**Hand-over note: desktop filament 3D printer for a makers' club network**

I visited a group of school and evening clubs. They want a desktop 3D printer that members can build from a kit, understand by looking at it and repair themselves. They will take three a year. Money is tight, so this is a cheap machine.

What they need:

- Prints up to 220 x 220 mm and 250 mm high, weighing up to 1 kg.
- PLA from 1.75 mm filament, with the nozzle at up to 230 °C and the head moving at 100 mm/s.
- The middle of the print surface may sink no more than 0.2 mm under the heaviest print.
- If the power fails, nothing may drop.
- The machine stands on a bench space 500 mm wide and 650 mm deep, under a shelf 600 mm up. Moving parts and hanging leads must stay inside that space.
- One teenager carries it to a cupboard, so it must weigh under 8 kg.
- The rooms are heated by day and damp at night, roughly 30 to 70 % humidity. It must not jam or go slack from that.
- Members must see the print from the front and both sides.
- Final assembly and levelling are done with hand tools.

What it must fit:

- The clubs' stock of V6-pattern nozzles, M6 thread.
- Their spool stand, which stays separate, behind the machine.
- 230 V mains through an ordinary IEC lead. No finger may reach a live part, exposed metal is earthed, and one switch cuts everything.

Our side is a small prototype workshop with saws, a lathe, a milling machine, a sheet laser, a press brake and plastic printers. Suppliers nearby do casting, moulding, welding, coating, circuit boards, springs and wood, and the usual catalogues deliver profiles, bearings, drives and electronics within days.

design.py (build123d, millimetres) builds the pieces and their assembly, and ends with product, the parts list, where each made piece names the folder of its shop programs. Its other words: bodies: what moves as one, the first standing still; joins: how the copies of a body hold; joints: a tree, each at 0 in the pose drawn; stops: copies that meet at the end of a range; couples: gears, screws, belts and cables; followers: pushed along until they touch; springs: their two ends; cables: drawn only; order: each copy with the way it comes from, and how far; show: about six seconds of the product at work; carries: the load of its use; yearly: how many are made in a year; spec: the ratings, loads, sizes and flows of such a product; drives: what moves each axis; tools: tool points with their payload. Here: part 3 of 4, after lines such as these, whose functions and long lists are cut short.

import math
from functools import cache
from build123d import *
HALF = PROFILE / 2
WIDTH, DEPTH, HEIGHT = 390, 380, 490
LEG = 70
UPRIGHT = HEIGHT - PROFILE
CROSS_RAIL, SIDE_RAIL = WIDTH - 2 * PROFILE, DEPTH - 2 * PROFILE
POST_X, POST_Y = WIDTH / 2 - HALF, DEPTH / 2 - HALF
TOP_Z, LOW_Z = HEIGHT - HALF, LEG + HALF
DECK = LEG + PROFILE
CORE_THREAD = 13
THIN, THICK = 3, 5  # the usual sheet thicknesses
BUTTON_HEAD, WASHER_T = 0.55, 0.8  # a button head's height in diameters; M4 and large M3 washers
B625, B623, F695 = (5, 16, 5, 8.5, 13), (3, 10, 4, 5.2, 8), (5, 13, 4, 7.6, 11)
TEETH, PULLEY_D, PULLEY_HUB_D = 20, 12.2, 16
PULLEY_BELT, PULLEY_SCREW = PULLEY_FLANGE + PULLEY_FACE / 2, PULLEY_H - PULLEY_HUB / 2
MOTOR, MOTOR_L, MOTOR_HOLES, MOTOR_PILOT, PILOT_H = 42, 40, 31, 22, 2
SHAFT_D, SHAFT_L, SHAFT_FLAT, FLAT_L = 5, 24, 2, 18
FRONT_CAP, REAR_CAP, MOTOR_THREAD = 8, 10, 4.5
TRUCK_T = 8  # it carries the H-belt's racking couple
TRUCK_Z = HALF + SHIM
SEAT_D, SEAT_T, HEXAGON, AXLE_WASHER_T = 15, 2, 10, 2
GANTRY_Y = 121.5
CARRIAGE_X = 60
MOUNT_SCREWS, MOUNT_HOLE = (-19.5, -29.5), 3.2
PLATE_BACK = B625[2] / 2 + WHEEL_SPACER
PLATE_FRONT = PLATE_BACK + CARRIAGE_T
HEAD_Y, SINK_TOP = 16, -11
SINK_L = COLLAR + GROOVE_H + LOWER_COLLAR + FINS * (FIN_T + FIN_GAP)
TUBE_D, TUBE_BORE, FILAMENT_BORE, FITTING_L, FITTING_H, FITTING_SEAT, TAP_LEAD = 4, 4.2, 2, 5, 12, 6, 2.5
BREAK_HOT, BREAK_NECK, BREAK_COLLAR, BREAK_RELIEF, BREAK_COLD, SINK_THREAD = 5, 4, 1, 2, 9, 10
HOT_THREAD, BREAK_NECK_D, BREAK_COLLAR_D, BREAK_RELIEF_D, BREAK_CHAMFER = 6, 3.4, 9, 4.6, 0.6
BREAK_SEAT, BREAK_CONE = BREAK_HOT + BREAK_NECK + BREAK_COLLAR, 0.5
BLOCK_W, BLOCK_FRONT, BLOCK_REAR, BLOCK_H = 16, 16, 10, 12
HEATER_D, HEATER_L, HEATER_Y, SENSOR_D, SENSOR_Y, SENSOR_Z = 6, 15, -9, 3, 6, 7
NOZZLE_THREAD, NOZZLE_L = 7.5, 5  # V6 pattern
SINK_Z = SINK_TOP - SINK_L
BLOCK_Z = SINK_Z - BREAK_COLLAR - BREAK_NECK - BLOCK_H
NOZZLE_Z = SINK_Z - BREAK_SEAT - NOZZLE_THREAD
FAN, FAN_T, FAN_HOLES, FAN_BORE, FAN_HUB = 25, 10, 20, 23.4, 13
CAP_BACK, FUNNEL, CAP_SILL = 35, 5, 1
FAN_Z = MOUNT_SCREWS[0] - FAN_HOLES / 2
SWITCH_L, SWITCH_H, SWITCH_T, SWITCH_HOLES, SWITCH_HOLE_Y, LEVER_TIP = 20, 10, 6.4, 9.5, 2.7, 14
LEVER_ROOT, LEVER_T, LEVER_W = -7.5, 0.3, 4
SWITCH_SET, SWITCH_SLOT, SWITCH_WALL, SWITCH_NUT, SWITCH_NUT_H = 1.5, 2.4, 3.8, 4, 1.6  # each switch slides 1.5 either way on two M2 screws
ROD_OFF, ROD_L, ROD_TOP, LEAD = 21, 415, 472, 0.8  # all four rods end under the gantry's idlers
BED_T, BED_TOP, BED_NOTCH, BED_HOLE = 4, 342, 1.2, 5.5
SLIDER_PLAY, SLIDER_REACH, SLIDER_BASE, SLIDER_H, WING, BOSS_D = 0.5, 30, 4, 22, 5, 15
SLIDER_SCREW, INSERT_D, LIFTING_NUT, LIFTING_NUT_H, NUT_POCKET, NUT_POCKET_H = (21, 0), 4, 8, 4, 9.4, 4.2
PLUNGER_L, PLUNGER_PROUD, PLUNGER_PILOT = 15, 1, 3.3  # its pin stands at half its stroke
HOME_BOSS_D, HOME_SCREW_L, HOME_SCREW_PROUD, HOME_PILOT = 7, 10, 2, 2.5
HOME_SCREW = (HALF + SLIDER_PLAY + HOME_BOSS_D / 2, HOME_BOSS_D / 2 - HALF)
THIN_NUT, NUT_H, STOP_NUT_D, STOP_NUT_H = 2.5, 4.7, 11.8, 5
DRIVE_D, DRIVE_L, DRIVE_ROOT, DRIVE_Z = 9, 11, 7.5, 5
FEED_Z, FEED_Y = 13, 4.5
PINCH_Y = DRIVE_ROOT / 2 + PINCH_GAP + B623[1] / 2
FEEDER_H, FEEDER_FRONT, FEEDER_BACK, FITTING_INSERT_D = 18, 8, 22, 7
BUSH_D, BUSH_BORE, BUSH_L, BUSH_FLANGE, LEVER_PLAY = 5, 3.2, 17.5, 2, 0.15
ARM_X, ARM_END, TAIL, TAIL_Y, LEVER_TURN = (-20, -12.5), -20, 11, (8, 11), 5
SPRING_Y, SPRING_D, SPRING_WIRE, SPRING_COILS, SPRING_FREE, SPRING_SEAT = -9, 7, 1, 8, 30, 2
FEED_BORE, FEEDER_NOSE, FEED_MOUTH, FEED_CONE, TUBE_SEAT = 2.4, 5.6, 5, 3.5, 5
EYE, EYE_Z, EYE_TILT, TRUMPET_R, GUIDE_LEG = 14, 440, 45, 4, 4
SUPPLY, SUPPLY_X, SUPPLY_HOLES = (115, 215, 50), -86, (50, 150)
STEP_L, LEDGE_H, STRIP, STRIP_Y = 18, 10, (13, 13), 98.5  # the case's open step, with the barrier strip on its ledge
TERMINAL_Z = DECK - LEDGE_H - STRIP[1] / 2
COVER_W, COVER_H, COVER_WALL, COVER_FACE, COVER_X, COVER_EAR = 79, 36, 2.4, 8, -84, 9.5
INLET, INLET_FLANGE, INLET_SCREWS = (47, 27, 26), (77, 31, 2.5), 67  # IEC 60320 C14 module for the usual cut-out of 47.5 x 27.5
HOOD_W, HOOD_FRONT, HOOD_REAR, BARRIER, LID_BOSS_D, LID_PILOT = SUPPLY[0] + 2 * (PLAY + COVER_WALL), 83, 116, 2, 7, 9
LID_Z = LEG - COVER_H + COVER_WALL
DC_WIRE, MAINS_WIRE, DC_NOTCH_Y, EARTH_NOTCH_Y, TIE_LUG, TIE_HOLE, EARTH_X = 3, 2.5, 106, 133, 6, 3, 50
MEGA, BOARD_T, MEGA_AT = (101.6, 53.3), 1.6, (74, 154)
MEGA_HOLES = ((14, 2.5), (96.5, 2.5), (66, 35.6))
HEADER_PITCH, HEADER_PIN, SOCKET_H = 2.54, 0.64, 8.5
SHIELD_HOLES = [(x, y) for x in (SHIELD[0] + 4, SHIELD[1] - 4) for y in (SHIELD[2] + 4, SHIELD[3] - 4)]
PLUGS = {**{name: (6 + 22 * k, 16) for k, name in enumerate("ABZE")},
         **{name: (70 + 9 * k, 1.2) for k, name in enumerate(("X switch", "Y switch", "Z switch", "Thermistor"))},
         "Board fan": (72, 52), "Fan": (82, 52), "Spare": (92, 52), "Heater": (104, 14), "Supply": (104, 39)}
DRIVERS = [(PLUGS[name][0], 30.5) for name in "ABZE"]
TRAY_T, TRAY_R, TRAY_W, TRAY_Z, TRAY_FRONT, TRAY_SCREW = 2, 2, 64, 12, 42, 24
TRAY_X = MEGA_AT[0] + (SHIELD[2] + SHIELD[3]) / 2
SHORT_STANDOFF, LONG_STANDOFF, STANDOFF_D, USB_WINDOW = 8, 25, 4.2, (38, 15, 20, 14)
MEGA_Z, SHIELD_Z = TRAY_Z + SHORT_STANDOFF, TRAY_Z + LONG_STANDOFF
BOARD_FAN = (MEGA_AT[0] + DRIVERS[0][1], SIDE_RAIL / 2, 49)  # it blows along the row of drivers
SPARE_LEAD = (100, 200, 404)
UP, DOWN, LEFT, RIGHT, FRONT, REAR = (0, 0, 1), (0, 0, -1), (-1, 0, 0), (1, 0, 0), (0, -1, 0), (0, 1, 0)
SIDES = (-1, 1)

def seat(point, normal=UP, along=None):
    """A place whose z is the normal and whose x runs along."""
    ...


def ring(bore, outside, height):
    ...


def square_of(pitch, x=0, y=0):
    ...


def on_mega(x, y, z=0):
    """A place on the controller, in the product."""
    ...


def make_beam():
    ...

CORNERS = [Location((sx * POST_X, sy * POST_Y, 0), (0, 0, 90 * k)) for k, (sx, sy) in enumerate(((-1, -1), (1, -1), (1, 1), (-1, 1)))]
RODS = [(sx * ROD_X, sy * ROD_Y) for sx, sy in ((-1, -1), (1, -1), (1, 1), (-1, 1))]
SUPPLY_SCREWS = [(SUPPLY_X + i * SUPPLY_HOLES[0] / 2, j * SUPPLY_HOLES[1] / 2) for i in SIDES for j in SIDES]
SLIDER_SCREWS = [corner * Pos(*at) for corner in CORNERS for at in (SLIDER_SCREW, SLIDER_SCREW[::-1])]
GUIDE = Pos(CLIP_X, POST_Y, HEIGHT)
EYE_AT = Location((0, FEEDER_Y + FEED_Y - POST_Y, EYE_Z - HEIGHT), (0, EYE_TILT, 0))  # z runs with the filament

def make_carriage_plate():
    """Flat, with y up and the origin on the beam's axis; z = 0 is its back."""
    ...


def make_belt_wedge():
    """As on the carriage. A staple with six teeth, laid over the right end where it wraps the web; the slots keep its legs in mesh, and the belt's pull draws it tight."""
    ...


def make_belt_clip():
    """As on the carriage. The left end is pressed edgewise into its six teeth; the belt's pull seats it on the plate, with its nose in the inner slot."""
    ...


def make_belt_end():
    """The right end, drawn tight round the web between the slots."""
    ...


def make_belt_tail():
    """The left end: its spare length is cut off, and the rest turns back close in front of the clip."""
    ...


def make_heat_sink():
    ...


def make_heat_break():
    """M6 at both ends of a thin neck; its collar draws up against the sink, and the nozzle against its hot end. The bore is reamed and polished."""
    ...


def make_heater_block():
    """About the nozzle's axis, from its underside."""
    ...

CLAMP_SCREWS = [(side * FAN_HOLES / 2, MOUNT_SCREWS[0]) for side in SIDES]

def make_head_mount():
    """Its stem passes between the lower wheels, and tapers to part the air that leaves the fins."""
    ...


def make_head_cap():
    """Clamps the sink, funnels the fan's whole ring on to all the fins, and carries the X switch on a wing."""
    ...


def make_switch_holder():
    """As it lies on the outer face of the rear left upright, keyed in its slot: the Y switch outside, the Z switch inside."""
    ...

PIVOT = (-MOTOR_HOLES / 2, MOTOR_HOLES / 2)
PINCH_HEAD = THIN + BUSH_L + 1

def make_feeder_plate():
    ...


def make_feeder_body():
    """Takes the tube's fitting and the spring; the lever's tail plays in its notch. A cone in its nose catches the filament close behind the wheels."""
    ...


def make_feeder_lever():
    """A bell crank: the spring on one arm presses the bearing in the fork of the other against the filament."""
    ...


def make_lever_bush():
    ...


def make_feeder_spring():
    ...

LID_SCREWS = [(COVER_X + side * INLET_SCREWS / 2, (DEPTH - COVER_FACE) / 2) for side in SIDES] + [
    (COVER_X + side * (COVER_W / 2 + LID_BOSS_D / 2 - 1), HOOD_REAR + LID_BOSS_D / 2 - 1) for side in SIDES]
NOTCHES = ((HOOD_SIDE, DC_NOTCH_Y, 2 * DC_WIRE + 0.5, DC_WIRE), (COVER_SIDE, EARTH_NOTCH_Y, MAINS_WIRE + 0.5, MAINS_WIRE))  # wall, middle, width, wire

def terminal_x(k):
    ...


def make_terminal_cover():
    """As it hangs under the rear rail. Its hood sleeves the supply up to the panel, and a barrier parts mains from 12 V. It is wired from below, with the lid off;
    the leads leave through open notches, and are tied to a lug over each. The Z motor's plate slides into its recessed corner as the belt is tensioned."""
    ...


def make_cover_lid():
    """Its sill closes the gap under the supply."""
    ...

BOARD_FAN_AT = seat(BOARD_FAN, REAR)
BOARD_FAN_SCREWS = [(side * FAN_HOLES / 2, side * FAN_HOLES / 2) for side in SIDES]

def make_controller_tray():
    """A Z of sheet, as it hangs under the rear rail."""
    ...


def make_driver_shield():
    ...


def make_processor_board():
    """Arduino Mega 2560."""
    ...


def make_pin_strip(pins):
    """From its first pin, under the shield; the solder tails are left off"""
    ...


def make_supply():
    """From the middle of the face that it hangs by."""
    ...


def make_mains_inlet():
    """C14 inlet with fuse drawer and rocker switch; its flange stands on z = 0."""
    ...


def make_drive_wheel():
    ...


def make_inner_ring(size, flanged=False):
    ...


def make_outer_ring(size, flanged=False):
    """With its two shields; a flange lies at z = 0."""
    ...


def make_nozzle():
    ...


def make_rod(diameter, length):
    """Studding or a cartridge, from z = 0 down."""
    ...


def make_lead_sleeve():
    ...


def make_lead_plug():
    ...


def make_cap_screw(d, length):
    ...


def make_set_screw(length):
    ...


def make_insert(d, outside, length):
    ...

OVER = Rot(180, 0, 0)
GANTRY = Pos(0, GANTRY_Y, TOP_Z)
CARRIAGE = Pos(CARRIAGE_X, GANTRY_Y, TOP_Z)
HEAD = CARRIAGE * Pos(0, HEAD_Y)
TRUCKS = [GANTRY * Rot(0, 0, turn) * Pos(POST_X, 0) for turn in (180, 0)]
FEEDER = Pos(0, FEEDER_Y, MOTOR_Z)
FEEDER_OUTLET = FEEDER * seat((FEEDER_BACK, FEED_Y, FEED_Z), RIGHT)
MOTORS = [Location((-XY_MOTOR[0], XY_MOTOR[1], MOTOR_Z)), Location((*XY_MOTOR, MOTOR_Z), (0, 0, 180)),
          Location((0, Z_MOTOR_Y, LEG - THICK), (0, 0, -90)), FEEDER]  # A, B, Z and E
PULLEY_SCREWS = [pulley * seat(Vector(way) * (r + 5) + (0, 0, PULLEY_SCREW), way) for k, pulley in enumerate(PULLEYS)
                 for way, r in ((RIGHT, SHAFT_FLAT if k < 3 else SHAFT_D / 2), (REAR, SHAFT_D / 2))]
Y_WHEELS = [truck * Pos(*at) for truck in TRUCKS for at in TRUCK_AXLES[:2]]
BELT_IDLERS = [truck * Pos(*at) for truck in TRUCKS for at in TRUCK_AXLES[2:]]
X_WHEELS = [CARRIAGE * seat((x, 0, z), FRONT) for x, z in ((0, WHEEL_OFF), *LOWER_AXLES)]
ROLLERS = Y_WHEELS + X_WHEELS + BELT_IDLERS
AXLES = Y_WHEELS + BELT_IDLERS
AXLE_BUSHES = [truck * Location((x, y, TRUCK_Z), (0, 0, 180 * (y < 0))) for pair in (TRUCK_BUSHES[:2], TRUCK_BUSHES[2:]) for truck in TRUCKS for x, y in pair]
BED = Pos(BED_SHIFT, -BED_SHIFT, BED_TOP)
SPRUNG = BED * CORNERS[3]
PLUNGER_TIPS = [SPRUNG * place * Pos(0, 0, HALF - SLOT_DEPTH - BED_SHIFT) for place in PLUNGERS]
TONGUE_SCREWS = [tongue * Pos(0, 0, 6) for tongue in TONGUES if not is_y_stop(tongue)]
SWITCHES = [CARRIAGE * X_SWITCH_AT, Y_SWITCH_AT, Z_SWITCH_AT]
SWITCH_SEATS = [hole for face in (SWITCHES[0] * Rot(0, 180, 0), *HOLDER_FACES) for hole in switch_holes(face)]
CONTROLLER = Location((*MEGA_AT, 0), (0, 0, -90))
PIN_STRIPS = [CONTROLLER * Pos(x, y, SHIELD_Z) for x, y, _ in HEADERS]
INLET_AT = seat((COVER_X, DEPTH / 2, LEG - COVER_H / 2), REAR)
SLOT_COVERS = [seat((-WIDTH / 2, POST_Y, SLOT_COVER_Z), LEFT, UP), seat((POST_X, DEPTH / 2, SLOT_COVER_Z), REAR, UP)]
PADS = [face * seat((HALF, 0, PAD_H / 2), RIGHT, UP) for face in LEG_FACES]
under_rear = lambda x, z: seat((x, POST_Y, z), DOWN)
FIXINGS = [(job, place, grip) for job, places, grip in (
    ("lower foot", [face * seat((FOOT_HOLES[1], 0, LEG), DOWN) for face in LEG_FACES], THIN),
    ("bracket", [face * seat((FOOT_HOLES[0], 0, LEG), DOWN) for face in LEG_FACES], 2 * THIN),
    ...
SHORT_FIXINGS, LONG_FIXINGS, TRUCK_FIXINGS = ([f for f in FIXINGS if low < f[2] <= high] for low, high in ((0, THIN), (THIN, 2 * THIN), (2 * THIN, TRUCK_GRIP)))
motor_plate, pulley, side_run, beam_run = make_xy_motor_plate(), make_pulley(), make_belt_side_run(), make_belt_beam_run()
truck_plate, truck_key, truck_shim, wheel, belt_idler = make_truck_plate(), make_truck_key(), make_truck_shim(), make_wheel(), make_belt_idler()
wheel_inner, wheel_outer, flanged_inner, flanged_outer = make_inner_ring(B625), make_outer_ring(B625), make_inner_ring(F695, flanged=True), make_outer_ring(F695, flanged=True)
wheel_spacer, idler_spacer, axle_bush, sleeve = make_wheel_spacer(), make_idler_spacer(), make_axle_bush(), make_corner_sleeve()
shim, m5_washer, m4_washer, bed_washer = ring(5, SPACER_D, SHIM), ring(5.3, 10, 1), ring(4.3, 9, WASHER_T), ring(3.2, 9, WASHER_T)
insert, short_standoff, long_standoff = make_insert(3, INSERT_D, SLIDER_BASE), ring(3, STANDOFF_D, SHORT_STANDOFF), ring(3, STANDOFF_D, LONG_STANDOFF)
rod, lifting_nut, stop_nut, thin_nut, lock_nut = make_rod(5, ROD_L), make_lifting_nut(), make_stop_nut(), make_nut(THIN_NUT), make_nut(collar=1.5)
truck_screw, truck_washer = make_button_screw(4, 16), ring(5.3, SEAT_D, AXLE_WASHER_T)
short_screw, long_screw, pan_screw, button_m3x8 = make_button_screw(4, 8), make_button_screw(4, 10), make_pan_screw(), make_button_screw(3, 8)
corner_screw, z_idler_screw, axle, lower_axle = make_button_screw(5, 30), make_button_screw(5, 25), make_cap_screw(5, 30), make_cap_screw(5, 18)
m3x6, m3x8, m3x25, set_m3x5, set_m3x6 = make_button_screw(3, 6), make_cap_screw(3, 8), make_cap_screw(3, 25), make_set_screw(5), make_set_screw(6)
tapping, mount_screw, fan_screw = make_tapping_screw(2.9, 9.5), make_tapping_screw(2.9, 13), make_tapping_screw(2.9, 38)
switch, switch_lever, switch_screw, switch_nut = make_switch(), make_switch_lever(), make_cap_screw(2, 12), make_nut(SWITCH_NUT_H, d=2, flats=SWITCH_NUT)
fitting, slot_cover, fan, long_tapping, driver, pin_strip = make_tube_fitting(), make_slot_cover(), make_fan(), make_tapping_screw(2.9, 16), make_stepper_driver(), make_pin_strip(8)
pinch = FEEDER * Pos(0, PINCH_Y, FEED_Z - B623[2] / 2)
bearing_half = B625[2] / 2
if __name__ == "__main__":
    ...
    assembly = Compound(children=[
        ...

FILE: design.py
        SPRUNG * Pos(*HOME_SCREW, SLIDER_H + HOME_SCREW_PROUD) * make_set_screw(HOME_SCREW_L),  # Z home screw-1
        *[Pos(x, y, BED_TOP + NUT_POCKET_H - LIFTING_NUT_H) * lifting_nut for x, y in RODS],  # Lifting nut
        *[BED * place * Pos(0, 0, SLIDER_BASE) * insert for place in SLIDER_SCREWS],  # Slider insert
        *[BED * place * Pos(0, 0, -BED_T) * OVER * bed_washer for place in SLIDER_SCREWS],  # Bed washer
        *[BED * place * Pos(0, 0, -BED_T - WASHER_T) * OVER * button_m3x8 for place in SLIDER_SCREWS],  # Bed screw
        # gantry and carriage
        GANTRY * seat((0, 0, 0), RIGHT) * make_beam(),  # Beam-1
        *[truck * Pos(0, 0, HALF) * truck_shim for truck in TRUCKS],  # Truck shim
        *[truck * Pos(0, 0, TRUCK_Z) * truck_plate for truck in TRUCKS],  # Truck plate
        *[truck * Pos(0, 0, HALF) * truck_key for truck in TRUCKS],  # Truck key
        *[place * axle_bush for place in AXLE_BUSHES],  # Axle bush
        *[place * wheel for place in Y_WHEELS + X_WHEELS],  # Wheel
        *[place * belt_idler for place in BELT_IDLERS],  # Belt idler
        *[place * Pos(0, 0, -bearing_half) * wheel_inner for place in ROLLERS],  # Wheel bearing inner ring
        *[place * Pos(0, 0, -bearing_half) * wheel_outer for place in ROLLERS],  # Wheel bearing outer ring
        *[place * Pos(0, 0, bearing_half) * wheel_spacer for place in X_WHEELS],  # Wheel spacer
        *[place * OVER * Pos(0, 0, bearing_half) * axle for place in AXLES],  # Axle
        *[place * Pos(0, 0, TRUCK_Z + TRUCK_T) * truck_washer for place in AXLES],  # Truck washer
        *[place * Pos(0, 0, TRUCK_Z + TRUCK_T + AXLE_WASHER_T) * lock_nut for place in AXLES],  # Axle nut
        X_WHEELS[0] * Pos(0, 0, PLATE_FRONT) * m5_washer,  # Axle washer-1
        X_WHEELS[0] * Pos(0, 0, PLATE_FRONT + 1) * make_cap_screw(5, 25),  # Top axle-1
        X_WHEELS[0] * OVER * Pos(0, 0, bearing_half) * lock_nut,  # Axle nut-9
        *[place * OVER * Pos(0, 0, bearing_half) * lower_axle for place in X_WHEELS[1:]],  # Lower axle
        CARRIAGE * seat((0, -PLATE_BACK, 0), FRONT) * make_carriage_plate(),  # Carriage plate-1
        Pos(0, 0, TOP_Z) * Rot(0, 180, 0) * side_run,  # XY belt side run-1
        Pos(0, 0, TOP_Z) * side_run,  # XY belt side run-2
        *[GANTRY * Rot(0, 0, turn) * beam_run for turn in (180, 0)],  # XY belt beam run
        CARRIAGE * make_belt_end(),  # XY belt end-1
        CARRIAGE * make_belt_tail(),  # XY belt tail-1
        CARRIAGE * make_belt_wedge(),  # Belt wedge-1
        CARRIAGE * make_belt_clip(),  # Belt clip-1
        # hot end
        CARRIAGE * make_head_mount(),  # Head mount-1
        *[CARRIAGE * seat((0, -PLATE_FRONT, z), FRONT) * mount_screw for z in MOUNT_SCREWS],  # Mount screw
        CARRIAGE * make_head_cap(),  # Head cap-1
        CARRIAGE * seat((0, CAP_BACK, FAN_Z), REAR) * fan,  # Fan-1
        *[CARRIAGE * seat((x, CAP_BACK + FAN_T, z), REAR) * fan_screw for x, z in CLAMP_SCREWS],  # Fan screw
        HEAD * Pos(0, 0, SINK_Z) * make_heat_sink(),  # Heat sink-1
        HEAD * Pos(0, 0, SINK_TOP) * fitting,  # Tube fitting-1
        HEAD * Pos(0, 0, NOZZLE_Z + NOZZLE_THREAD) * make_heat_break(),  # Heat break-1
        HEAD * Pos(0, 0, BLOCK_Z) * make_heater_block(),  # Heater block-1
        HEAD * Pos(0, 0, NOZZLE_Z) * make_nozzle(),  # Nozzle-1
        HEAD * seat((-HEATER_L / 2, HEATER_Y, BLOCK_Z + BLOCK_H / 2), LEFT) * make_rod(HEATER_D, HEATER_L),  # Heater cartridge-1
        HEAD * seat((0, HEATER_Y - HEATER_D / 2 - 4, BLOCK_Z + BLOCK_H / 2), FRONT) * make_set_screw(4),  # Heater screw-1
        HEAD * seat((-HEATER_L / 2, SENSOR_Y, BLOCK_Z + SENSOR_Z), LEFT) * make_rod(SENSOR_D, HEATER_L),  # Thermistor-1
        HEAD * seat((0, SENSOR_Y, BLOCK_Z + SENSOR_Z - SENSOR_D / 2 - 5), DOWN) * set_m3x5,  # Thermistor screw-1
        # feeder
        FEEDER * make_feeder_plate(),  # Feeder plate-1
        FEEDER * make_feeder_body(),  # Feeder body-1
        FEEDER * make_feeder_lever(),  # Feeder lever-1
        FEEDER * Pos(*PIVOT, THIN) * make_lever_bush(),  # Lever bush-1
        FEEDER * Pos(*PIVOT, THIN + BUSH_L) * ring(3.2, 7, 0.5),  # Lever washer-1
        *[FEEDER * Pos(*at, THIN + FEEDER_H) * m3x25 for at in square_of(MOTOR_HOLES)[1:]],  # Feeder screw
        FEEDER * Pos(0, 0, DRIVE_Z) * make_drive_wheel(),  # Drive wheel-1
        FEEDER * seat((SHAFT_FLAT + 3, 0, DRIVE_Z + 3), RIGHT) * make_set_screw(3),  # Drive wheel screw-1
        pinch * make_inner_ring(B623),  # Pinch bearing inner ring-1
        pinch * make_outer_ring(B623),  # Pinch bearing outer ring-1
        FEEDER * Pos(0, PINCH_Y, PINCH_HEAD) * long_tapping,  # Pinch screw-1

        FEEDER * seat((ARM_X[1] - SPRING_SEAT, SPRING_Y, FEED_Z), RIGHT) * make_feeder_spring(),  # Feeder spring-1
        FEEDER_OUTLET * make_insert(6, FITTING_INSERT_D, FITTING_SEAT),  # Fitting insert-1
        FEEDER_OUTLET * fitting,  # Tube fitting-2
        # switches, supply and controller
        Location() * make_switch_holder(),  # Switch holder-1
        *[place * switch for place in SWITCHES],  # Home switch
        *[place * switch_lever for place in SWITCHES],  # Home switch lever
        *[place * OVER * Pos(0, 0, SWITCH_T) * switch_screw for place in SWITCH_SEATS],  # Switch screw
        *[place * Location((0, 0, SWITCH_WALL), (0, 0, 90)) * switch_nut for place in SWITCH_SEATS],  # Switch nut
        Pos(SUPPLY_X, 0, DECK) * make_supply(),  # Power supply-1
        *[Pos(x, y, DECK + THIN) * m4_washer for x, y in SUPPLY_SCREWS],  # Supply washer
        *[Pos(x, y, DECK + THIN + WASHER_T) * pan_screw for x, y in SUPPLY_SCREWS],  # Supply screw
        Location() * make_terminal_cover(),  # Terminal cover-1
        Location() * make_cover_lid(),  # Cover lid-1
        *[Pos(*at, LEG - COVER_H) * OVER * tapping for at in LID_SCREWS],  # Lid screw
        INLET_AT * make_mains_inlet(),  # Mains inlet-1
        *[INLET_AT * Pos(side * INLET_SCREWS / 2, 0, INLET_FLANGE[2]) * tapping for side in SIDES],  # Inlet screw
        under_rear(EARTH_X, LEG) * ring(4.3, 9, THIN),  # Earth terminal-1
        Location() * make_controller_tray(),  # Controller tray-1
        *[under_rear(TRAY_X + side * TRAY_SCREW, LEG - TRAY_T) * m4_washer for side in SIDES],  # Tray washer
        *[CONTROLLER * Pos(*at, TRAY_Z) * short_standoff for at in MEGA_HOLES],  # Short standoff
        *[CONTROLLER * Pos(*at, TRAY_Z) * long_standoff for at in SHIELD_HOLES],  # Long standoff
        CONTROLLER * Pos(0, 0, MEGA_Z) * make_processor_board(),  # Processor board-1
        CONTROLLER * Pos(0, 0, SHIELD_Z) * make_driver_shield(),  # Driver shield-1
        *[place * pin_strip for place in PIN_STRIPS[::3]],  # Pin strip
        PIN_STRIPS[1] * make_pin_strip(6),  # Short pin strip-1
        PIN_STRIPS[2] * make_pin_strip(10),  # Long pin strip-1
        *[CONTROLLER * Pos(*at, SHIELD_Z + BOARD_T) * driver for at in DRIVERS],  # Stepper driver
        BOARD_FAN_AT * fan,  # Fan-2
        *[BOARD_FAN_AT * Pos(*at, FAN_T) * long_tapping for at in BOARD_FAN_SCREWS],  # Board fan screw
        *[CONTROLLER * Pos(*at, z + BOARD_T) * m3x6 for holes, z in ((MEGA_HOLES, MEGA_Z), (SHIELD_HOLES, SHIELD_Z)) for at in holes],  # Board screw
        *[place * slot_cover for place in SLOT_COVERS],  # Slot cover
        Pos(*SPARE_LEAD) * make_lead_sleeve(),  # Spare lead sleeve-1
        Pos(*SPARE_LEAD) * Pos(0, 0, -17) * make_lead_plug(),  # Spare lead plug-1
    ])


# ---------------------------------------------------------------- product

def named(piece, *numbers):
    return [f"{piece}-{n}" for n in numbers]


def upto(piece, last, first=1):
    return named(piece, *range(first, last + 1))


def made(material, finish, **more):
    return {"material": material, "finish": finish, **more}


def bought(name, material=None, finish=None, **more):
    return {"bought": name, **({"material": material} if material else {}), **({"finish": finish} if finish else {}), **more}


def tapped(d, pitch, start, end, male=False):
    return {"male": male, "d": d, "pitch": pitch, "from": list(start), "to": list(end)}


def axis_of(place):
    return [round(v, 6) for v in place.z_axis.direction]


def hinge(name, on, place, **more):
    return {"name": name, "type": "hinge", "on": on, "moves": name, "at": list(place.position), "axis": axis_of(place), **more}


def put(copies, way, travel):
    return {"put": [copies] if isinstance(copies, str) else copies, "from": list(way), "travel": travel}


def put_along(copies, places, travel):
    """Steps that bring each copy in along its own axis, those of one direction together."""
    ways = {}
    for copy, place in zip(copies, places):
        ways.setdefault(tuple(axis_of(place)), []).append(copy)
    return [put(some, way, travel) for way, some in ways.items()]


def built(name, steps, way, travel):
    """A group that is built aside and then put in."""
    return [{"group": name, "steps": steps}, put(f"@{name}", way, travel)]


def first(*copies):
    return {"put": list(copies)}


def screws_for(*jobs):
    return [(f"{piece}-{k + 1}", place) for piece, fixings in (("Frame screw", SHORT_FIXINGS), ("Long frame screw", LONG_FIXINGS), ("Truck screw", TRUCK_FIXINGS))
            for k, (job, place, _) in enumerate(fixings) if job in jobs]


def screw_down(*jobs):
    return put_along(*zip(*screws_for(*jobs)), 18)


def nuts_in(x=None, y=None, z=None):
    """The slot nuts of the extrusion whose axis has these two coordinates."""
    on_axis = lambda place: all(want is None or math.isclose(got, want, abs_tol=0.01) for got, want in zip((place * Pos(0, 0, -HALF)).position, (x, y, z)))
    return [f"Slot nut-{k + 1}" for k, (_, place, _) in enumerate(FIXINGS) if on_axis(place)]


def motor(k):
    return first(*[f"Motor {part}-{k}" for part in ("front cap", "stator", "coils", "rear cap", "rotor")])


def pulley_on(k):
    return [put(f"Pulley-{k}", UP if k < 4 else DOWN, 35), *put_along(named("Pulley screw", 2 * k - 1, 2 * k), PULLEY_SCREWS[2 * k - 2:], 8)]


def flanged(k):
    return [f"Flanged bearing inner ring-{k}", f"Flanged bearing outer ring-{k}"]


def roller(k):
    """A wheel or belt idler, pressed on to its bearing and staked."""
    return [first(f"Wheel bearing inner ring-{k}", f"Wheel bearing outer ring-{k}"), put(ROLLER_NAMES[k - 1], axis_of(ROLLERS[k - 1] * OVER), 8)]


def idler_pair(k):
    return [first(*flanged(2 * k - 1)), put(f"Idler shim-{k}", UP, 5), put(flanged(2 * k), UP, 5)]


def top_corner(k):
    """Its plates, with the belt's idler or a sleeve between them, are threaded on the corner screw."""
    between = [f"Idler spacer-{2 * k}", flanged(2 * k), f"Idler shim-{k}", flanged(2 * k - 1), f"Idler spacer-{2 * k - 1}"] if k < 3 else [f"Corner sleeve-{k - 2}"]
    return [first(f"Corner screw-{k}"), *[put(copies, DOWN, 35) for copies in (f"Corner plate-{2 * k - 1}", *between, f"Corner plate-{2 * k}")]]


def switch_on(k, way):
    return [put(named("Switch nut", 2 * k - 1, 2 * k), [-v for v in way], 10), put([f"Home switch-{k}", f"Home switch lever-{k}"], way, 10),
            put(named("Switch screw", 2 * k - 1, 2 * k), way, 15)]


ROLLER_NAMES = upto("Wheel", 7) + upto("Belt idler", 4)
SLIDER_NAMES, STRIP_NAMES = upto("Slider", 3) + ["Sprung slider-1"], upto("Pin strip", 2) + ["Short pin strip-1", "Long pin strip-1"]
ROLLER_BODIES = [f"y wheel {k}" for k in (1, 2, 3, 4)] + [f"x wheel {k}" for k in (1, 2, 3)] + [f"belt idler {k}" for k in (1, 2, 3, 4)]
IDLER_BODIES = ["left front idler", "right front idler", "left z idler", "right z idler"]
ON_GANTRY, ON_CARRIAGE = (1, 2, 3, 4, 8, 9, 10, 11), (5, 6, 7)
LEVER_SWING = math.degrees(math.atan2(LEVER_TIP - LEVER_T - SWITCH_H, SWITCH_L / 2 - LEVER_ROOT))
BEAM_NUTS = nuts_in(y=GANTRY_Y, z=TOP_Z)
INWARD = [(-math.copysign(1, x), -math.copysign(1, y), 0) for x, y in RODS]

ORDER = [
    # lower frame
    first(*upto("Upright", 4)),  # held square in a jig
    *[put(nuts_in(corner.position.X, corner.position.Y), UP, UPRIGHT) for corner in CORNERS],
    *[step for k, side in enumerate(SIDES, 1) for step in (
        *built(f"cross rail {k}", [first(f"Cross rail-{k}"), put(nuts_in(y=side * POST_Y, z=LOW_Z), RIGHT, CROSS_RAIL)], (0, side, 0), 30),
        *built(f"side rail {k}", [first(f"Side rail-{k}"), put(nuts_in(x=side * POST_X, z=LOW_Z), REAR, SIDE_RAIL)], (side, 0, 0), 30))],
    *[put(f"Lower foot plate-{k}", way, 70) for k, way in enumerate(INWARD, 1)],
    *put_along(upto("Corner bracket", 8), PADS, 45),
    *screw_down("bracket", "lower foot"),
    *put_along(upto("Leg pad", 8), PADS, 25),
    *screw_down("pad"),
    # Z drive; nuts are spun along the rods, not slid
    *[step for k in (1, 2, 3, 4) for step in (
        put(flanged(7 + 2 * k), DOWN, 10),
        *built(f"rod {k}", [first(f"Z rod-{k}"), *pulley_on(3 + k)], UP, 35),
        put(f"Rod lock nut-{k}", DOWN, 12))],
    *built("z drive", [motor(3), put("Z motor plate-1", UP, 30), put(upto("Z motor screw", 4), UP, 12), *pulley_on(3),
                       put(named("Idler spacer", 5, 6), UP, 10),
                       *[step for k in (3, 4) for step in built(f"idler {k}", idler_pair(k), UP, 15)],
                       put(upto("Z idler screw", 2), UP, 30), put(upto("Z idler nut", 2), DOWN, 45)], FRONT, 70),
    *screw_down("z motor"),
    {"put": ["Z belt-1"], "in_place": "threaded"},
    # controller and supply
    *built("controller", [first("Controller tray-1"), put(upto("Short standoff", 3) + upto("Long standoff", 4), DOWN, 22),
                          put("Processor board-1", UP, 25), put(upto("Board screw", 3), UP, 15),
                          *built("shield", [first("Driver shield-1"), put(STRIP_NAMES, DOWN, 10), put(upto("Stepper driver", 4), UP, 10)], UP, 15),
                          put(upto("Board screw", 7, 4), UP, 10), put("Fan-2", REAR, 25), put(upto("Board fan screw", 2), REAR, 20)], REAR, 150),
    put(upto("Tray washer", 2), DOWN, 10),
    put("Earth terminal-1", DOWN, 10),
    *screw_down("tray", "earth"),
    *built("panel", [first("Base panel-1"), *[put(flanged(k), UP, 10) for k in (10, 12, 14, 16)],
                     put("Power supply-1", DOWN, 10), put(upto("Supply washer", 4), UP, 5), put(upto("Supply screw", 4), UP, 10)], UP, ROD_L + 30),
    *screw_down("panel"),
    put(upto("Rod thin nut", 4), UP, ROD_L),
    put(upto("Upper foot plate", 4), UP, ROD_L),
    *screw_down("upper foot"),
    *built("cover", [first("Terminal cover-1"), put("Mains inlet-1", REAR, 30), put(upto("Inlet screw", 2), REAR, 12)], DOWN, 55),
    *screw_down("cover"),
    put("Cover lid-1", DOWN, 10),  # once the supply is wired
    put(upto("Lid screw", 4), DOWN, 12),
    # bed; its nuts are started on the rods, and the Z belt then winds it down
    put("Jam nut-2", UP, ROD_L),
    put("Z stop nut-2", UP, ROD_L),
    *built("bed", [first("Bed-1"), put(upto("Bed rib", 3), DOWN, 10), put(upto("Bed rib", 6, 4), DOWN, 30), put(upto("Lifting nut", 4), UP, 10),
                   *[step for k, name in enumerate(SLIDER_NAMES, 1) for step in built(f"slider {k}", [first(name), put(named("Slider insert", 2 * k - 1, 2 * k), UP, 25)], UP, 10)],
                   put("Z home screw-1", UP, 12), put(upto("Bed washer", 8), DOWN, 5), put(upto("Bed screw", 8), DOWN, 12)], UP, 165),
    *[put([f"Spring plunger-{k}", f"Spring plunger pin-{k}"], axis_of(place), 20) for k, place in enumerate(PLUNGER_TIPS, 1)],
    put("Z stop nut-1", UP, 40),
    put("Jam nut-1", UP, 40),
    # top frame; its four screws find the uprights' cores, and are turned in as it comes down
    *built("top", [first("Cross rail-3"), *built("corner 1", top_corner(1), LEFT, 30), *built("corner 2", top_corner(2), RIGHT, 30),
                   put(upto("Top side rail", 2), REAR, 30),
                   *built("rear rail", [first("Cross rail-4"), put(nuts_in(y=POST_Y, z=TOP_Z), RIGHT, CROSS_RAIL),
                                        *built("corner 3", top_corner(3), RIGHT, 30), *built("corner 4", top_corner(4), LEFT, 30)], REAR, 30),
                   *put_along(upto("Tongue screw", len(TONGUE_SCREWS)), TONGUE_SCREWS, 10), put(upto("Y stop screw", 4), UP, 12)], UP, 30),
    *[step for k in (1, 2) for step in built(f"xy drive {k}", [motor(k), put(f"XY motor plate-{k}", UP, 30),
                                                               put(upto("Motor screw", 4 * k, 4 * k - 3), UP, 10), *pulley_on(k)], REAR, 70)],
    *screw_down("xy motor"),
    # feeder
    *built("feeder", [motor(4), put("Feeder plate-1", UP, 30), put("Motor screw-9", UP, 10), put("Drive wheel-1", UP, 25), put("Drive wheel screw-1", RIGHT, 8),
                      *built("feeder body", [first("Feeder body-1"), put("Fitting insert-1", RIGHT, 10), put("Tube fitting-2", RIGHT, 10)], UP, 25), put("Lever bush-1", UP, 10),
                      *built("lever", [first("Feeder lever-1"), put(["Pinch bearing inner ring-1", "Pinch bearing outer ring-1"], FRONT, 15), put("Pinch screw-1", UP, 20)], UP, 25),
                      put("Lever washer-1", UP, 5), put(upto("Feeder screw", 3), UP, 30), put("Feeder spring-1", UP, 15)], REAR, 70),
    *screw_down("feeder"),
    put("Harness tab-1", UP, 10),
    put("Filament guide-1", REAR, 30),
    *screw_down("tabs"),
    # gantry
    *built("gantry", [first("Beam-1"), *built("carriage", [
        first("Carriage plate-1"), put(upto("Wheel spacer", 3), REAR, 10),
        *[step for k in ON_CARRIAGE for step in built(f"roller {k}", roller(k), REAR, 10)],
        put(upto("Lower axle", 2), REAR, 25), put("Axle washer-1", FRONT, 5), put("Top axle-1", FRONT, 30), put("Axle nut-9", REAR, 10),
        put("Head mount-1", DOWN, 30), put(upto("Mount screw", 2), FRONT, 15),
        *built("hot end", [first("Heater block-1"), put("Nozzle-1", DOWN, 10), put("Heat break-1", UP, 10), put("Heat sink-1", UP, 15), put("Tube fitting-1", UP, 8),
                           put(["Heater cartridge-1", "Thermistor-1"], LEFT, 20), put("Heater screw-1", FRONT, 8), put("Thermistor screw-1", DOWN, 12)], REAR, 40),
        *built("cap", [first("Head cap-1"), *switch_on(1, FRONT)], REAR, 20), put("Fan-1", REAR, 10), put(upto("Fan screw", 2), REAR, 40)], RIGHT, 160),
        put(BEAM_NUTS[:2], LEFT, 40), put(BEAM_NUTS[2:], RIGHT, 40), put(upto("Truck shim", 2), UP, 5),
        *[step for k in (1, 2) for step in built(f"truck {k}", [first(f"Truck plate-{k}"), put(named("Axle bush", 2 * k - 1, 2 * k, 2 * k + 3, 2 * k + 4), DOWN, 12)], UP, 15)],
        put(upto("Truck key", 2), UP, 15), *screw_down("truck")], UP, 80),
    *[step for n, (k, x, y) in enumerate(zip(ON_GANTRY, (-35, -35, 35, 35, 35, 35, -35, -35), (0, 0, 0, 0, 8, -8, -8, 8)), 1) for step in (
        {"group": f"roller {k}", "steps": [*roller(k), put(f"Idler spacer-{6 + n}", UP, 10)]},
        {"put": [f"@roller {k}"], "path": [[x, y, 0], [0, 0, 50]]},
        {"put": [f"Axle-{n}"], "path": [[0, 0, -40], [math.copysign(70, ROLLERS[k - 1].position.X), 0, 0]]},
        put(f"Truck washer-{n}", UP, 12), put(f"Axle nut-{n}", UP, 12))],
    *built("switches", [first("Switch holder-1"), *switch_on(2, LEFT), *switch_on(3, RIGHT)], LEFT, 30),
    *screw_down("holder"),
    put(["Belt wedge-1", "Belt clip-1"], FRONT, 8),  # each goes in together with its belt end, teeth in teeth
    *[{"put": [run], "in_place": "threaded"} for run in (*upto("XY belt side run", 2), *upto("XY belt beam run", 2), "XY belt end-1", "XY belt tail-1")],
    *put_along(upto("Slot cover", 2), SLOT_COVERS, 6),
    put("Spare lead sleeve-1", REAR, 10),
    put("Spare lead plug-1", DOWN, 10),
]


def cable(d, colour, *points):
    """Points are (place, direction) on the frame, or (body, place, direction)."""
    rounded = lambda vector: [round(v, 2) for v in vector]
    return {"d": d, "finish": f"{colour} plastic", "through": [[*(p[:-2] or ["frame"]), rounded(p[-2]), rounded(p[-1])] for p in points]}


def loom(count, radius, *way):
    """The ways of wires that are tied in a ring along one way."""
    start = Plane((0, 0, 0), z_dir=way[0][-1])
    across, behind, wires = start.x_dir, start.z_dir, [[] for _ in range(count)]
    for *body, at, heading in way:
        ahead = Vector(heading).normalized()
        across, behind = across - (behind + ahead) * across.dot(ahead) / (1 + behind.dot(ahead)), ahead
        for k, wire in enumerate(wires):
            wire.append((*body, Vector(at) + across.rotate(Axis((0, 0, 0), ahead), 360 * k / count) * radius, heading))
    return wires


def on_carriage(x, y, z, way):
    return "carriage", (CARRIAGE_X + x, GANTRY_Y + y, TOP_Z + z), way


def pin(name, k, count=2):
    """Pin k of a plug on the shield; those of the two screw terminals stand across the board."""
    (x, y), step = PLUGS[name], k - (count - 1) / 2
    return on_mega(*((x, y + 2 * HEADER_PITCH * step) if name in ("Supply", "Heater") else (x + PLUG_PITCH * step, y)), SHIELD_Z + BOARD_T)


def plugged(name, k, count, way):
    """Over the shield's parts and down into a plug, or round its front edge and into the heater's terminal."""
    at = Vector(pin(name, k, count))
    if name == "Heater":
        return (at + (46 - 8 * k, -10 + 3 * k, 14), (-1, -1, 0)), (at + (14, -24 + 3 * k, 10), way), (at + (0, -10, 9), REAR), (at, DOWN)
    return (at - Vector(way) * 9 + (0, 0, 25), way), (at + (0, 0, 10), DOWN), (at, DOWN)


def motor_leads(k, name, ways, last):
    """Four wires, from the motor's socket to its driver's plug."""
    outward = MOTORS[k].x_axis.direction
    return [cable(WIRE, colour, ((MOTORS[k] * Pos(MOTOR / 2 + 5, 2 * n - 3, 4.5 - MOTOR_L)).position, outward), *way, *plugged(name, n, 4, last))
            for n, (colour, way) in enumerate(zip(("dark grey",) * 4 if name == "Z" else ("dark red", "black", "black", "black"), ways))]


def switch_tags(place):
    return [((place * Pos(8 * side, -3.5, SWITCH_T / 2)).position, -place.y_axis.direction) for side in SIDES]


def slot_leads(name, place, y, z, *start):
    """From a switch down the outer slot of the rear left upright, and along the back to its plug."""
    x = -WIDTH / 2 + 3.5
    ways = loom(2, 0.6, *start, ((x - 9, y, 425), DOWN), ((x, y, 395), DOWN), ((x, y, z + 30), DOWN), ((x - 7, y, z + 14), (-1, 0, -1.5)), ((x - 11, y + 12, z), REAR), ((-170, 208, z), RIGHT), *left_lane(z), ((LEFT_LANE, 100, z), FRONT))
    return [cable(WIRE, "black", tag, *way, *plugged(name, k, 2, RIGHT)) for k, (tag, way) in enumerate(zip(switch_tags(place), ways))]


def left_lane(z):
    return ((LEFT_LANE - 20, 202, z), RIGHT), ((LEFT_LANE, 178, z), FRONT)


def right_lane(x, z, to):
    return ((x + 22, 204, z), LEFT), ((x, 180, z), FRONT), ((x, to, z), FRONT)


def terminal(k, wire):
    return terminal_x(k), STRIP_Y - 2, TERMINAL_Z - wire / 2


def through_notch(k, across=0):
    x, y, _, wire = NOTCHES[k]
    return [((x + dx, y + across, LID_Z + wire / 2 + 0.15), RIGHT) for dx in (-2 * COVER_WALL, TIE_LUG)]


WIRE, HEATER_WIRE, PLUG_PITCH, LEFT_LANE = 1.1, 1.5, 2.5, 62
HEATER_Z = BLOCK_Z + BLOCK_H / 2
INLET_BACK, MAINS_DOOR = DEPTH / 2 - INLET[2], (-117.5, -112.5, -107.5)

# The filament's tube rises from the head, crosses the rear rail and hangs behind it in a loop, which is the slack for x and y. The head's
# eight wires are tied round it from fitting to fitting, which relieves them, and go on down the rear slot of the rear right upright.
# The loop is free and draws up as the head moves away; its points are given on the frame, and cable ties are left off
TUBE_WAY = [on_carriage(0, HEAD_Y, 12, UP), on_carriage(-3, HEAD_Y + 30, 42, REAR), ((45, 235, 500), (0, 1, -0.8)), ((45, 305, 428), (0.3, 0.7, -0.7)),
            ((100, 335, 395), RIGHT), ((148, 280, 422), (0, -1, 0.6)), ((95, 222, 474), (-1, -0.25, 0.2)), ((FEEDER_OUTLET * Pos(0, 0, FITTING_H + 18)).position, LEFT)]
HEAD_LOOM = [[*on_tube, *in_slot] for on_tube, in_slot in zip(loom(8, TUBE_D / 2 + HEATER_WIRE / 2, *TUBE_WAY), loom(
    8, 1.7, ((39, 216, 464), DOWN), ((62, 214, 446), RIGHT), ((125, 222, 436), (1, 0, -0.2)), ((160, 218, 410), (0.7, -0.3, -0.7)), ((POST_X, 198, 375), DOWN),
    ((POST_X, DEPTH / 2 - 3.3, 345), DOWN), ((POST_X, DEPTH / 2 - 3.3, 110), DOWN),
    ((POST_X, 199, 78), DOWN), *right_lane(139, 52, 105)))]
HEAD_WIRES = [
    *[("Fan", k, WIRE, (on_carriage(-side, CAP_BACK + 3, FAN_Z + FAN / 2, UP),)) for k, side in enumerate(SIDES)],
    *[("X switch", k, WIRE, (("carriage", *tag), *way)) for k, (tag, way) in enumerate(zip(switch_tags(SWITCHES[0]), ([on_carriage(-8, HEAD_Y + 7, -3, UP)], [])))],
    *[("Thermistor", k, WIRE, (on_carriage(-HEATER_L / 2, HEAD_Y + SENSOR_Y + 0.6 * side, BLOCK_Z + SENSOR_Z, LEFT),
                               on_carriage(-17, 17 + side, -38, UP), on_carriage(-15, 14 + side, -14, UP)))
      for k, side in enumerate(SIDES)],
    *[("Heater", k, HEATER_WIRE, (on_carriage(-HEATER_L / 2, HEAD_Y + HEATER_Y + 1.2 * side, HEATER_Z, LEFT), on_carriage(-20, 13 + side, -36, UP), on_carriage(-17, 13 + side, -14, UP)))
      for k, side in enumerate(SIDES)],
]

# Rails: mains 230 V from the fused, switched inlet to the supply (L, N, earth), earth on to the frame. The switch cuts every drive.
# 12 V 30 A from the supply to the shield's terminal, then through two resettable fuses of 5 A: one to the drivers, fan and Mega, one to the heater.
# 5 V 0.1 A from the Mega to the drivers' logic and the inputs' pull-ups.
# Motors A, B, Z and E, 1.2 A a phase, of which A and B are set to 0.6: one A4988 with its heat sink in the board fan's air, one keyed plug and four wires each.
# Heater 3.3 A: MOSFET, heater terminal. Two fans of 0.1 A, thermistor, X, Y and Z switches, spare 12 V lead: one keyed plug and two wires each.
CABLES = [
    *[cable(MAINS_WIRE, colour, ((COVER_X + x, INLET_BACK, LEG - COVER_H / 2), FRONT), ((door, HOOD_REAR, 63), (-0.2, -1, 0.5)), (terminal(k, MAINS_WIRE), FRONT))
      for k, (colour, x, door) in enumerate(zip(("brown", "blue", "green"), (-18, -8, 2), MAINS_DOOR))],
    cable(MAINS_WIRE, "green", (terminal(2, MAINS_WIRE), REAR), ((-104, HOOD_REAR, 58), (0, 1, -1)), ((-80, EARTH_NOTCH_Y, 42), (1, 0, -0.2)), *through_notch(1), ((-25, 150, 44), (0, 1, 0.3)),
          ((-24, 166, 49), (0.2, 1, 0.2)), ((-5, POST_Y, 53), RIGHT), ((EARTH_X - 18, POST_Y, 53), RIGHT), ((EARTH_X - 4.5, POST_Y, LEG - THIN), UP)),
    *[cable(DC_WIRE, colour, (terminal(5 + k, DC_WIRE), REAR), ((terminal_x(5 + k) + 3, 111.5, 57), (0.3, 0, -1)), *through_notch(0, 3.2 * (k - 0.5)),
            *way, (Vector(pin("Supply", k)) + (0, -15, 15), REAR), (pin("Supply", k), DOWN))
      for k, (colour, way) in enumerate((("blue", (((-4, 86, 28), (0, -1, -0.4)), ((-33, 20, 15), FRONT), ((0, -2, 8), RIGHT), ((88, 6, 25), (1, 0, 0.6)))),
                                         ("grey", (((0, 90, 25), (0, -1, -0.7)), ((-3, 50, 6), (1, -1, 0)), ((40, 36, 6), RIGHT), ((93, 12, 20), (1, 0, 0.6))))))],
    *[cable(WIRE, colour, *way, *plugged("Board fan", k, 2, FRONT)) for k, (colour, way) in enumerate(zip(("dark red", "black"), loom(
        2, 0.6, (Vector(BOARD_FAN) + (FAN / 2, 5, 0), RIGHT), ((135.5, 166, 56), FRONT), ((134, 120, 58), FRONT))))],
    *motor_leads(0, "A", [[((x, 200 + n, 380), DOWN), *way] for n, (x, way) in enumerate(zip((-128, -122, -117, -114), loom(
        4, 0.8, ((-122, 204, 110), DOWN), ((-85, 204, 57), RIGHT), *left_lane(57))))], RIGHT),
    *motor_leads(1, "B", loom(4, 0.8, ((146, 206, 385), DOWN), ((150, 215, 130), DOWN), ((139, 185, 62), FRONT), ((139, 145, 62), FRONT)), LEFT),
    *motor_leads(2, "Z", loom(4, 0.8, ((12, 103, 26), (1, -1, 0)), ((45, 100, 35), (1, 0, 1)), ((68, 104, 62), RIGHT)), RIGHT),
    *motor_leads(3, "E", loom(4, 0.8, ((120, 204, 436), RIGHT), ((160, 198, 418), (1, 0, -1)), ((176, 194, 380), DOWN), ((176, 194, 100), DOWN), *right_lane(145, 61, 100)), LEFT),
    *[cable(d, "white", *start, *way, *plugged(name, k, 2, LEFT)) for (name, k, d, start), way in zip(HEAD_WIRES, HEAD_LOOM)],
    *slot_leads("Y switch", SWITCHES[1], POST_Y + 1.3, 50, ((-207, 184, 455), DOWN)),
    *slot_leads("Z switch", SWITCHES[2], POST_Y - 1.3, 45, ((-192, 141, 463), FRONT), ((-199, 133, 449), DOWN), ((-202, 165, 437), REAR)),
    *[cable(WIRE, "dark red", *way, *plugged("Spare", k, 2, LEFT)) for k, way in enumerate(loom(
        2, 0.6, (SPARE_LEAD, UP), ((115, 198, 445), RIGHT), ((156, 194, 415), (1, 0, -1)), ((172, 193, 380), DOWN), ((172, 193, 95), DOWN), *right_lane(147, 54, 80)))],
    # PTFE tubes 4 x 2: from the feeder's lever to the filament guide, and from the hot end to the feeder
    cable(TUBE_D, "white", ("lever", (FEEDER * Pos(ARM_X[0] + TUBE_SEAT, FEED_Y, FEED_Z)).position, LEFT), ("lever", (FEEDER * Pos(ARM_X[0], FEED_Y, FEED_Z)).position, LEFT),
          *[((GUIDE * EYE_AT * Pos(0, 0, EYE / 2 - deep)).position, -EYE_AT.z_axis.direction) for deep in (0, TUBE_SEAT)]),
    cable(TUBE_D, "white", on_carriage(0, HEAD_Y, SINK_Z + BREAK_COLD, UP), *TUBE_WAY, ((FEEDER_OUTLET * Pos(0, 0, -FITTING_L)).position, LEFT)),
]

EXTRUDED = made("aluminium 6063-T6", "aluminium")
TURNED = made("aluminium 6061-T6", "aluminium")
PLATE = made("aluminium 5052-H32", "aluminium")
CLEAR = made("acrylic", "clear")
ROLLER = made("acetal (POM)", "white plastic", set=True)
PRINTED = made("ABS", "white plastic")
SLIDER, BELT_GRIP = made("PLA", "white plastic"), made("PETG", "black plastic")
BY_HEATER, BY_MAINS = made("ABS V0", "white plastic"), made("ABS V0", "grey plastic")
STEPPER = "stepper motor NEMA 17, 42 x 40, 1.8 deg, 1.2 A, 0.4 N m"
MICROSWITCH = "lever microswitch 20 x 10 x 6.4, 5 A, home switch"
PLUNGER = "spring plunger M4 x 15, acetal pin, stroke 2, 2 to 4 N"
BLACK = "blackened steel"

MADE = {
    "Upright": {**EXTRUDED, "threads": [tapped(5, 0.8, (0, 0, UPRIGHT / 2), (0, 0, UPRIGHT / 2 - CORE_THREAD))]},
    "Cross rail": EXTRUDED, "Side rail": EXTRUDED, "Top side rail": EXTRUDED, "Beam": EXTRUDED,
    "Corner plate": TURNED, "Corner sleeve": TURNED, "Wheel spacer": TURNED, "Idler spacer": TURNED, "Axle bush": TURNED, "Truck key": TURNED,
    "Lower foot plate": made("MDF", "#6b4a26 MDF"), "Upper foot plate": made("MDF", "#7d572c MDF"), "Bed": made("MDF", "#c09a58 MDF"), "Bed rib": made("MDF", "#c09a58 MDF"),
    "Leg pad": made("acrylic", "black plastic"), "XY motor plate": PLATE, "Feeder plate": PLATE, "Truck shim": PLATE, "Controller tray": PLATE,
    "Base panel": CLEAR, "Harness tab": CLEAR, "Filament guide": made("PETG", "clear"), "Truck plate": CLEAR, "Z motor plate": PLATE,
    "Carriage plate": made("aluminium 6061-T6", "#a8916a anodised aluminium"),
    "Wheel": ROLLER, "Belt idler": ROLLER, "Belt wedge": BELT_GRIP, "Belt clip": BELT_GRIP,
    "Slider": SLIDER, "Sprung slider": SLIDER, "Head mount": BY_HEATER, "Head cap": BY_HEATER,
    "Switch holder": PRINTED, "Feeder body": PRINTED, "Feeder lever": PRINTED, "Terminal cover": BY_MAINS, "Cover lid": BY_MAINS,
    "Lever bush": made("brass C360", "brass"), "Feeder spring": made("spring steel", "steel"),
    "Heat sink": {**TURNED, "threads": [tapped(HOT_THREAD, 1, (0, 0, 0), (0, 0, SINK_THREAD)), tapped(HOT_THREAD, 1, (0, 0, SINK_L), (0, 0, SINK_L - FITTING_SEAT))]},
    "Heat break": made("stainless steel 303", "stainless steel", threads=[
        tapped(HOT_THREAD, 1, (0, 0, 0), (0, 0, BREAK_HOT), True), tapped(HOT_THREAD, 1, (0, 0, BREAK_SEAT + BREAK_RELIEF), (0, 0, BREAK_SEAT + BREAK_COLD), True)]),
    "Heater block": {**TURNED, "threads": [tapped(HOT_THREAD, 1, (0, 0, 0), (0, 0, BLOCK_H))]},
    "Driver shield": made("FR4", "#a8281e plastic"),
}

product = {
    "name": "H-bot cartesian 3D printer",
    "yearly": 3,
    "pieces": {
        **{name: {"folder": name.lower().replace(" ", "_"), **piece} for name, piece in MADE.items()},
        "Motor front cap": bought(STEPPER, "aluminium", "aluminium", grams=30, threads=[tapped(3, 0.5, (x, y, 0), (x, y, -MOTOR_THREAD - 0.5)) for x, y in square_of(MOTOR_HOLES)]),
        "Motor stator": bought(STEPPER, "steel", "black paint", grams=118),
        "Motor coils": bought(STEPPER, "copper", "copper", grams=32),
        "Motor rear cap": bought(STEPPER, "aluminium", "aluminium", grams=35),
        "Motor rotor": bought(STEPPER, "steel", "steel", grams=65),
        "Pulley": bought("GT2 pulley, 20 teeth, bore 5, 16 long", "aluminium", "aluminium", threads=[
            tapped(3, 0.5, (x * SHAFT_D / 2, y * SHAFT_D / 2, PULLEY_SCREW), (x * PULLEY_HUB_D / 2, y * PULLEY_HUB_D / 2, PULLEY_SCREW)) for x, y, _ in (RIGHT, REAR)]),
        **{f"XY belt {run}": bought(f"GT2 toothed belt, 6 wide, 2 mm pitch: {run} of the one open length of 2.6 m", "rubber", "black rubber")
           for run in ("side run", "beam run", "end", "tail")},
        "Z belt": bought("GT2 toothed belt, 6 wide, 2 mm pitch, closed loop of 1380", "rubber", "black rubber"),
        "Wheel bearing inner ring": bought("BEARING 625"), "Wheel bearing outer ring": bought("BEARING 625"),
        "Pinch bearing inner ring": bought("BEARING 623"), "Pinch bearing outer ring": bought("BEARING 623"),
        "Flanged bearing inner ring": bought("flanged ball bearing F695ZZ 5 x 13 x 4", "steel", "steel"),
        "Flanged bearing outer ring": bought("flanged ball bearing F695ZZ 5 x 13 x 4", "steel", "steel"),
        "Idler shim": bought("shim ring DIN 988 5 x 8 x 1", "steel", "steel"),
        "Z rod": bought(f"ROD M5x{ROD_L}", finish="#5a4a34 steel"),
        "Rod thin nut": bought("ISO4035 M5"),  # with thread lock
        "Lifting nut": bought("square nut DIN 557 M5", "brass", "brass", threads=[tapped(5, LEAD, (0, 0, 0), (0, 0, LIFTING_NUT_H))]),
        "Z stop nut": bought("flange nut DIN 6923 M5", "steel", "zinc steel", threads=[tapped(5, LEAD, (0, 0, 0), (0, 0, STOP_NUT_H))]), "Jam nut": bought("ISO4035 M5"),
        # the plungers and the home screw form their own threads in the print, whose grip keeps them set
        "Spring plunger": bought(PLUNGER, "steel", BLACK, threads=[tapped(4, -0.7, (0, 0, PLUNGER_PROUD), (0, 0, PLUNGER_PROUD + PLUNGER_L), True)]),
        "Spring plunger pin": bought(PLUNGER, "acetal (POM)", "white plastic"),
        "Z home screw": bought(f"socket set screw M3 x {HOME_SCREW_L}", "steel", BLACK, threads=[tapped(3, -0.5, (0, 0, 0), (0, 0, -HOME_SCREW_L), True)]),
        "Rod lock nut": bought("ISO7040 M5"), "Z idler nut": bought("ISO7040 M5"), "Axle nut": bought("ISO7040 M5"),
        "Slot nut": bought("T-slot nut M4 for slot 6, with sprung ball", "steel", "zinc steel", threads=[tapped(4, 0.7, (0, 0, -0.8), (0, 0, -4.8))]),
        "Corner bracket": bought("die-cast corner bracket 20 x 20", "aluminium", "aluminium"),
        "Frame screw": bought("ISO7380 M4x8", finish=BLACK), "Long frame screw": bought("ISO7380 M4x10", finish=BLACK), "Truck screw": bought("ISO7380 M4x16"),
        "Supply screw": bought("ISO7045 M4x8", finish=BLACK), "Supply washer": bought("ISO7089 M4", finish=BLACK),
        "Corner screw": bought("ISO7380 M5x30", finish=BLACK),
        "Tongue screw": bought("ISO4026 M3x6"), "Pulley screw": bought("ISO4026 M3x5"), "Heater screw": bought("ISO4026 M3x4"),

        "Thermistor screw": bought("ISO4026 M3x5"), "Drive wheel screw": bought("ISO4026 M3x3"),  # pulley and drive wheel screws take thread lock
        "Y stop screw": bought("ISO4762 M3x8"), "Z motor screw": bought("ISO7380 M3x8"), "Feeder screw": bought("ISO4762 M3x25"),
        "Motor screw": bought("ISO7380 M3x6", finish=BLACK), "Board screw": bought("ISO7380 M3x6"), "Z idler screw": bought("ISO7380 M5x25"),
        "Axle": bought("ISO4762 M5x30", finish=BLACK), "Top axle": bought("ISO4762 M5x25", finish=BLACK),
        "Lower axle": bought("ISO4762 M5x18", finish=BLACK),  # with thread lock
        "Axle washer": bought("ISO7089 M5"), "Tray washer": bought("ISO7089 M4"), "Lever washer": bought("ISO7089 M3"),
        "Truck washer": bought("heavy washer DIN 7349 for M5, 15 x 2", "steel", "zinc steel"),  # its nut takes 1.5 N m, which puts 13 MPa on the plate
        "Bed screw": bought("ISO7380 M3x8"), "Bed washer": bought("large washer ISO 7093 for M3, 9 x 0.8", "steel", "zinc steel"),
        "Slider insert": bought("INSERT M3x4"), "Fitting insert": bought("INSERT M6x6"),
        "Short standoff": bought(f"STANDOFF M3x{SHORT_STANDOFF}"), "Long standoff": bought(f"STANDOFF M3x{LONG_STANDOFF}"),
        "Mount screw": bought("TAPPING 2.9x13"), "Fan screw": bought("TAPPING 2.9x38"), "Pinch screw": bought("TAPPING 2.9x16"), "Board fan screw": bought("TAPPING 2.9x16"),
        "Inlet screw": bought("TAPPING 2.9x9.5"), "Lid screw": bought("TAPPING 2.9x9.5"), "Switch screw": bought("ISO4762 M2x12"), "Switch nut": bought("ISO4032 M2"),
        "Nozzle": bought("V6 nozzle M6, 0.4 for 1.75 filament", "brass", "brass", threads=[tapped(HOT_THREAD, 1, (0, 0, 0), (0, 0, NOZZLE_THREAD), True)]),
        "Heater cartridge": bought("heater cartridge 6 x 15, 12 V 40 W", "stainless steel", "stainless steel"),
        "Thermistor": bought("thermistor cartridge 3 x 15, 100 k", "copper", "copper"),
        "Fan": bought("fan 25 x 25 x 10, 12 V 1 W", "PBT", "black plastic", grams=5),
        "Tube fitting": bought("push fitting PC4-M6", "brass", "brass", threads=[tapped(6, 1, (0, 0, 0), (0, 0, -FITTING_L), True)]),
        "Drive wheel": bought("MK8 toothed drive wheel 9 x 11, bore 5", "brass", "brass", threads=[tapped(3, 0.5, (SHAFT_D / 2, 0, 3), (DRIVE_D / 2, 0, 3))]),
        "Home switch": bought(MICROSWITCH, "PBT", "black plastic", grams=2),
        "Home switch lever": bought(MICROSWITCH, "stainless steel", "stainless steel", flexible=True),
        "Power supply": bought("switching power supply 230 V to 12 V 30 A, 360 W", "aluminium", "#c4c4bc aluminium", grams=750,
                               threads=[tapped(4, 0.7, (x - SUPPLY_X, y, 0), (x - SUPPLY_X, y, -5)) for x, y in SUPPLY_SCREWS]),
        "Mains inlet": bought("IEC C14 mains inlet 230 V with fuse 4 A and rocker switch", "PA6", "black plastic", grams=30),
        "Earth terminal": bought("ring terminal M4 with toothed washers, earth", "brass", "zinc steel"),
        "Processor board": bought("Arduino Mega 2560 controller board, 12 V 1 W", "FR4", "#14607a plastic", grams=37),
        "Stepper driver": bought("A4988 stepper driver module, 2 A, with heat sink and socket strips", "FR4", "#2c6a3c plastic", grams=4),
        **{name: bought(f"pin strip 1 x {pins}, pitch 2.54, long pins", "PBT", "black plastic") for name, pins in (("Short pin strip", 6), ("Pin strip", 8), ("Long pin strip", 10))},
        "Slot cover": bought("snap-in cover strip for slot 6", "PP", "grey plastic", flexible=True),
        "Spare lead sleeve": bought("two-pole 12 V lead plug with its sleeve", "PVC", "#c0281e plastic"),
        "Spare lead plug": bought("two-pole 12 V lead plug with its sleeve", "PA6", "black plastic"),
    },
    "bodies": {
        "frame": [],
        "gantry": ["Beam-1", *[copy for piece in ("Truck shim", "Truck plate", "Truck key", "XY belt beam run") for copy in upto(piece, 2)], *BEAM_NUTS, *upto("Truck screw", 4),
                   *[copy for piece in ("Axle", "Axle bush", "Truck washer", "Axle nut") for copy in upto(piece, 8)],
                   *upto("Idler spacer", 14, 7), *named("Wheel bearing inner ring", *ON_GANTRY)],
        "carriage": [*[f"{piece}-1" for piece in ("Carriage plate", "Top axle", "Axle washer", "XY belt end", "XY belt tail", "Belt wedge", "Belt clip", "Head mount", "Head cap", "Fan",
                                                  "Heat sink", "Tube fitting", "Heat break", "Heater block", "Nozzle", "Heater cartridge", "Heater screw", "Thermistor",
                                                  "Thermistor screw", "Home switch")],
                     *[copy for piece in ("Lower axle", "Mount screw", "Fan screw", "Switch screw", "Switch nut") for copy in upto(piece, 2)],
                     "Axle nut-9", *upto("Wheel spacer", 3), *named("Wheel bearing inner ring", *ON_CARRIAGE)],
        "bed": ["Bed-1", *upto("Bed rib", 6), *SLIDER_NAMES, *upto("Spring plunger", 2), "Z home screw-1", *upto("Lifting nut", 4),
                *upto("Slider insert", 8), *upto("Bed washer", 8), *upto("Bed screw", 8)],
        **{f"motor {name}": [f"Motor rotor-{k}", f"Pulley-{k}", *named("Pulley screw", 2 * k - 1, 2 * k)] for k, name in enumerate("abz", 1)},
        "feed": ["Motor rotor-4", "Drive wheel-1", "Drive wheel screw-1"],
        **{f"rod {k}": [f"Z rod-{k}", f"Rod thin nut-{k}", f"Rod lock nut-{k}", f"Pulley-{3 + k}", *named("Pulley screw", 5 + 2 * k, 6 + 2 * k),
                        *named("Flanged bearing inner ring", 7 + 2 * k, 8 + 2 * k), *[f"Z stop nut-{k - 2}", f"Jam nut-{k - 2}"] * (k > 2)] for k in (1, 2, 3, 4)},
        **{body: named("Flanged bearing outer ring", 2 * k - 1, 2 * k) for k, body in enumerate(IDLER_BODIES, 1)},
        **{body: [name, f"Wheel bearing outer ring-{k}"] for k, (body, name) in enumerate(zip(ROLLER_BODIES, ROLLER_NAMES), 1)},
        "lever": ["Feeder lever-1", "Pinch bearing inner ring-1", "Pinch screw-1"],
        "pinch roller": ["Pinch bearing outer ring-1"],
        **{f"plunger {k}": [f"Spring plunger pin-{k}"] for k in (1, 2)},
        **{f"{axis} switch": [f"Home switch lever-{k}"] for k, axis in enumerate("xyz", 1)},
    },
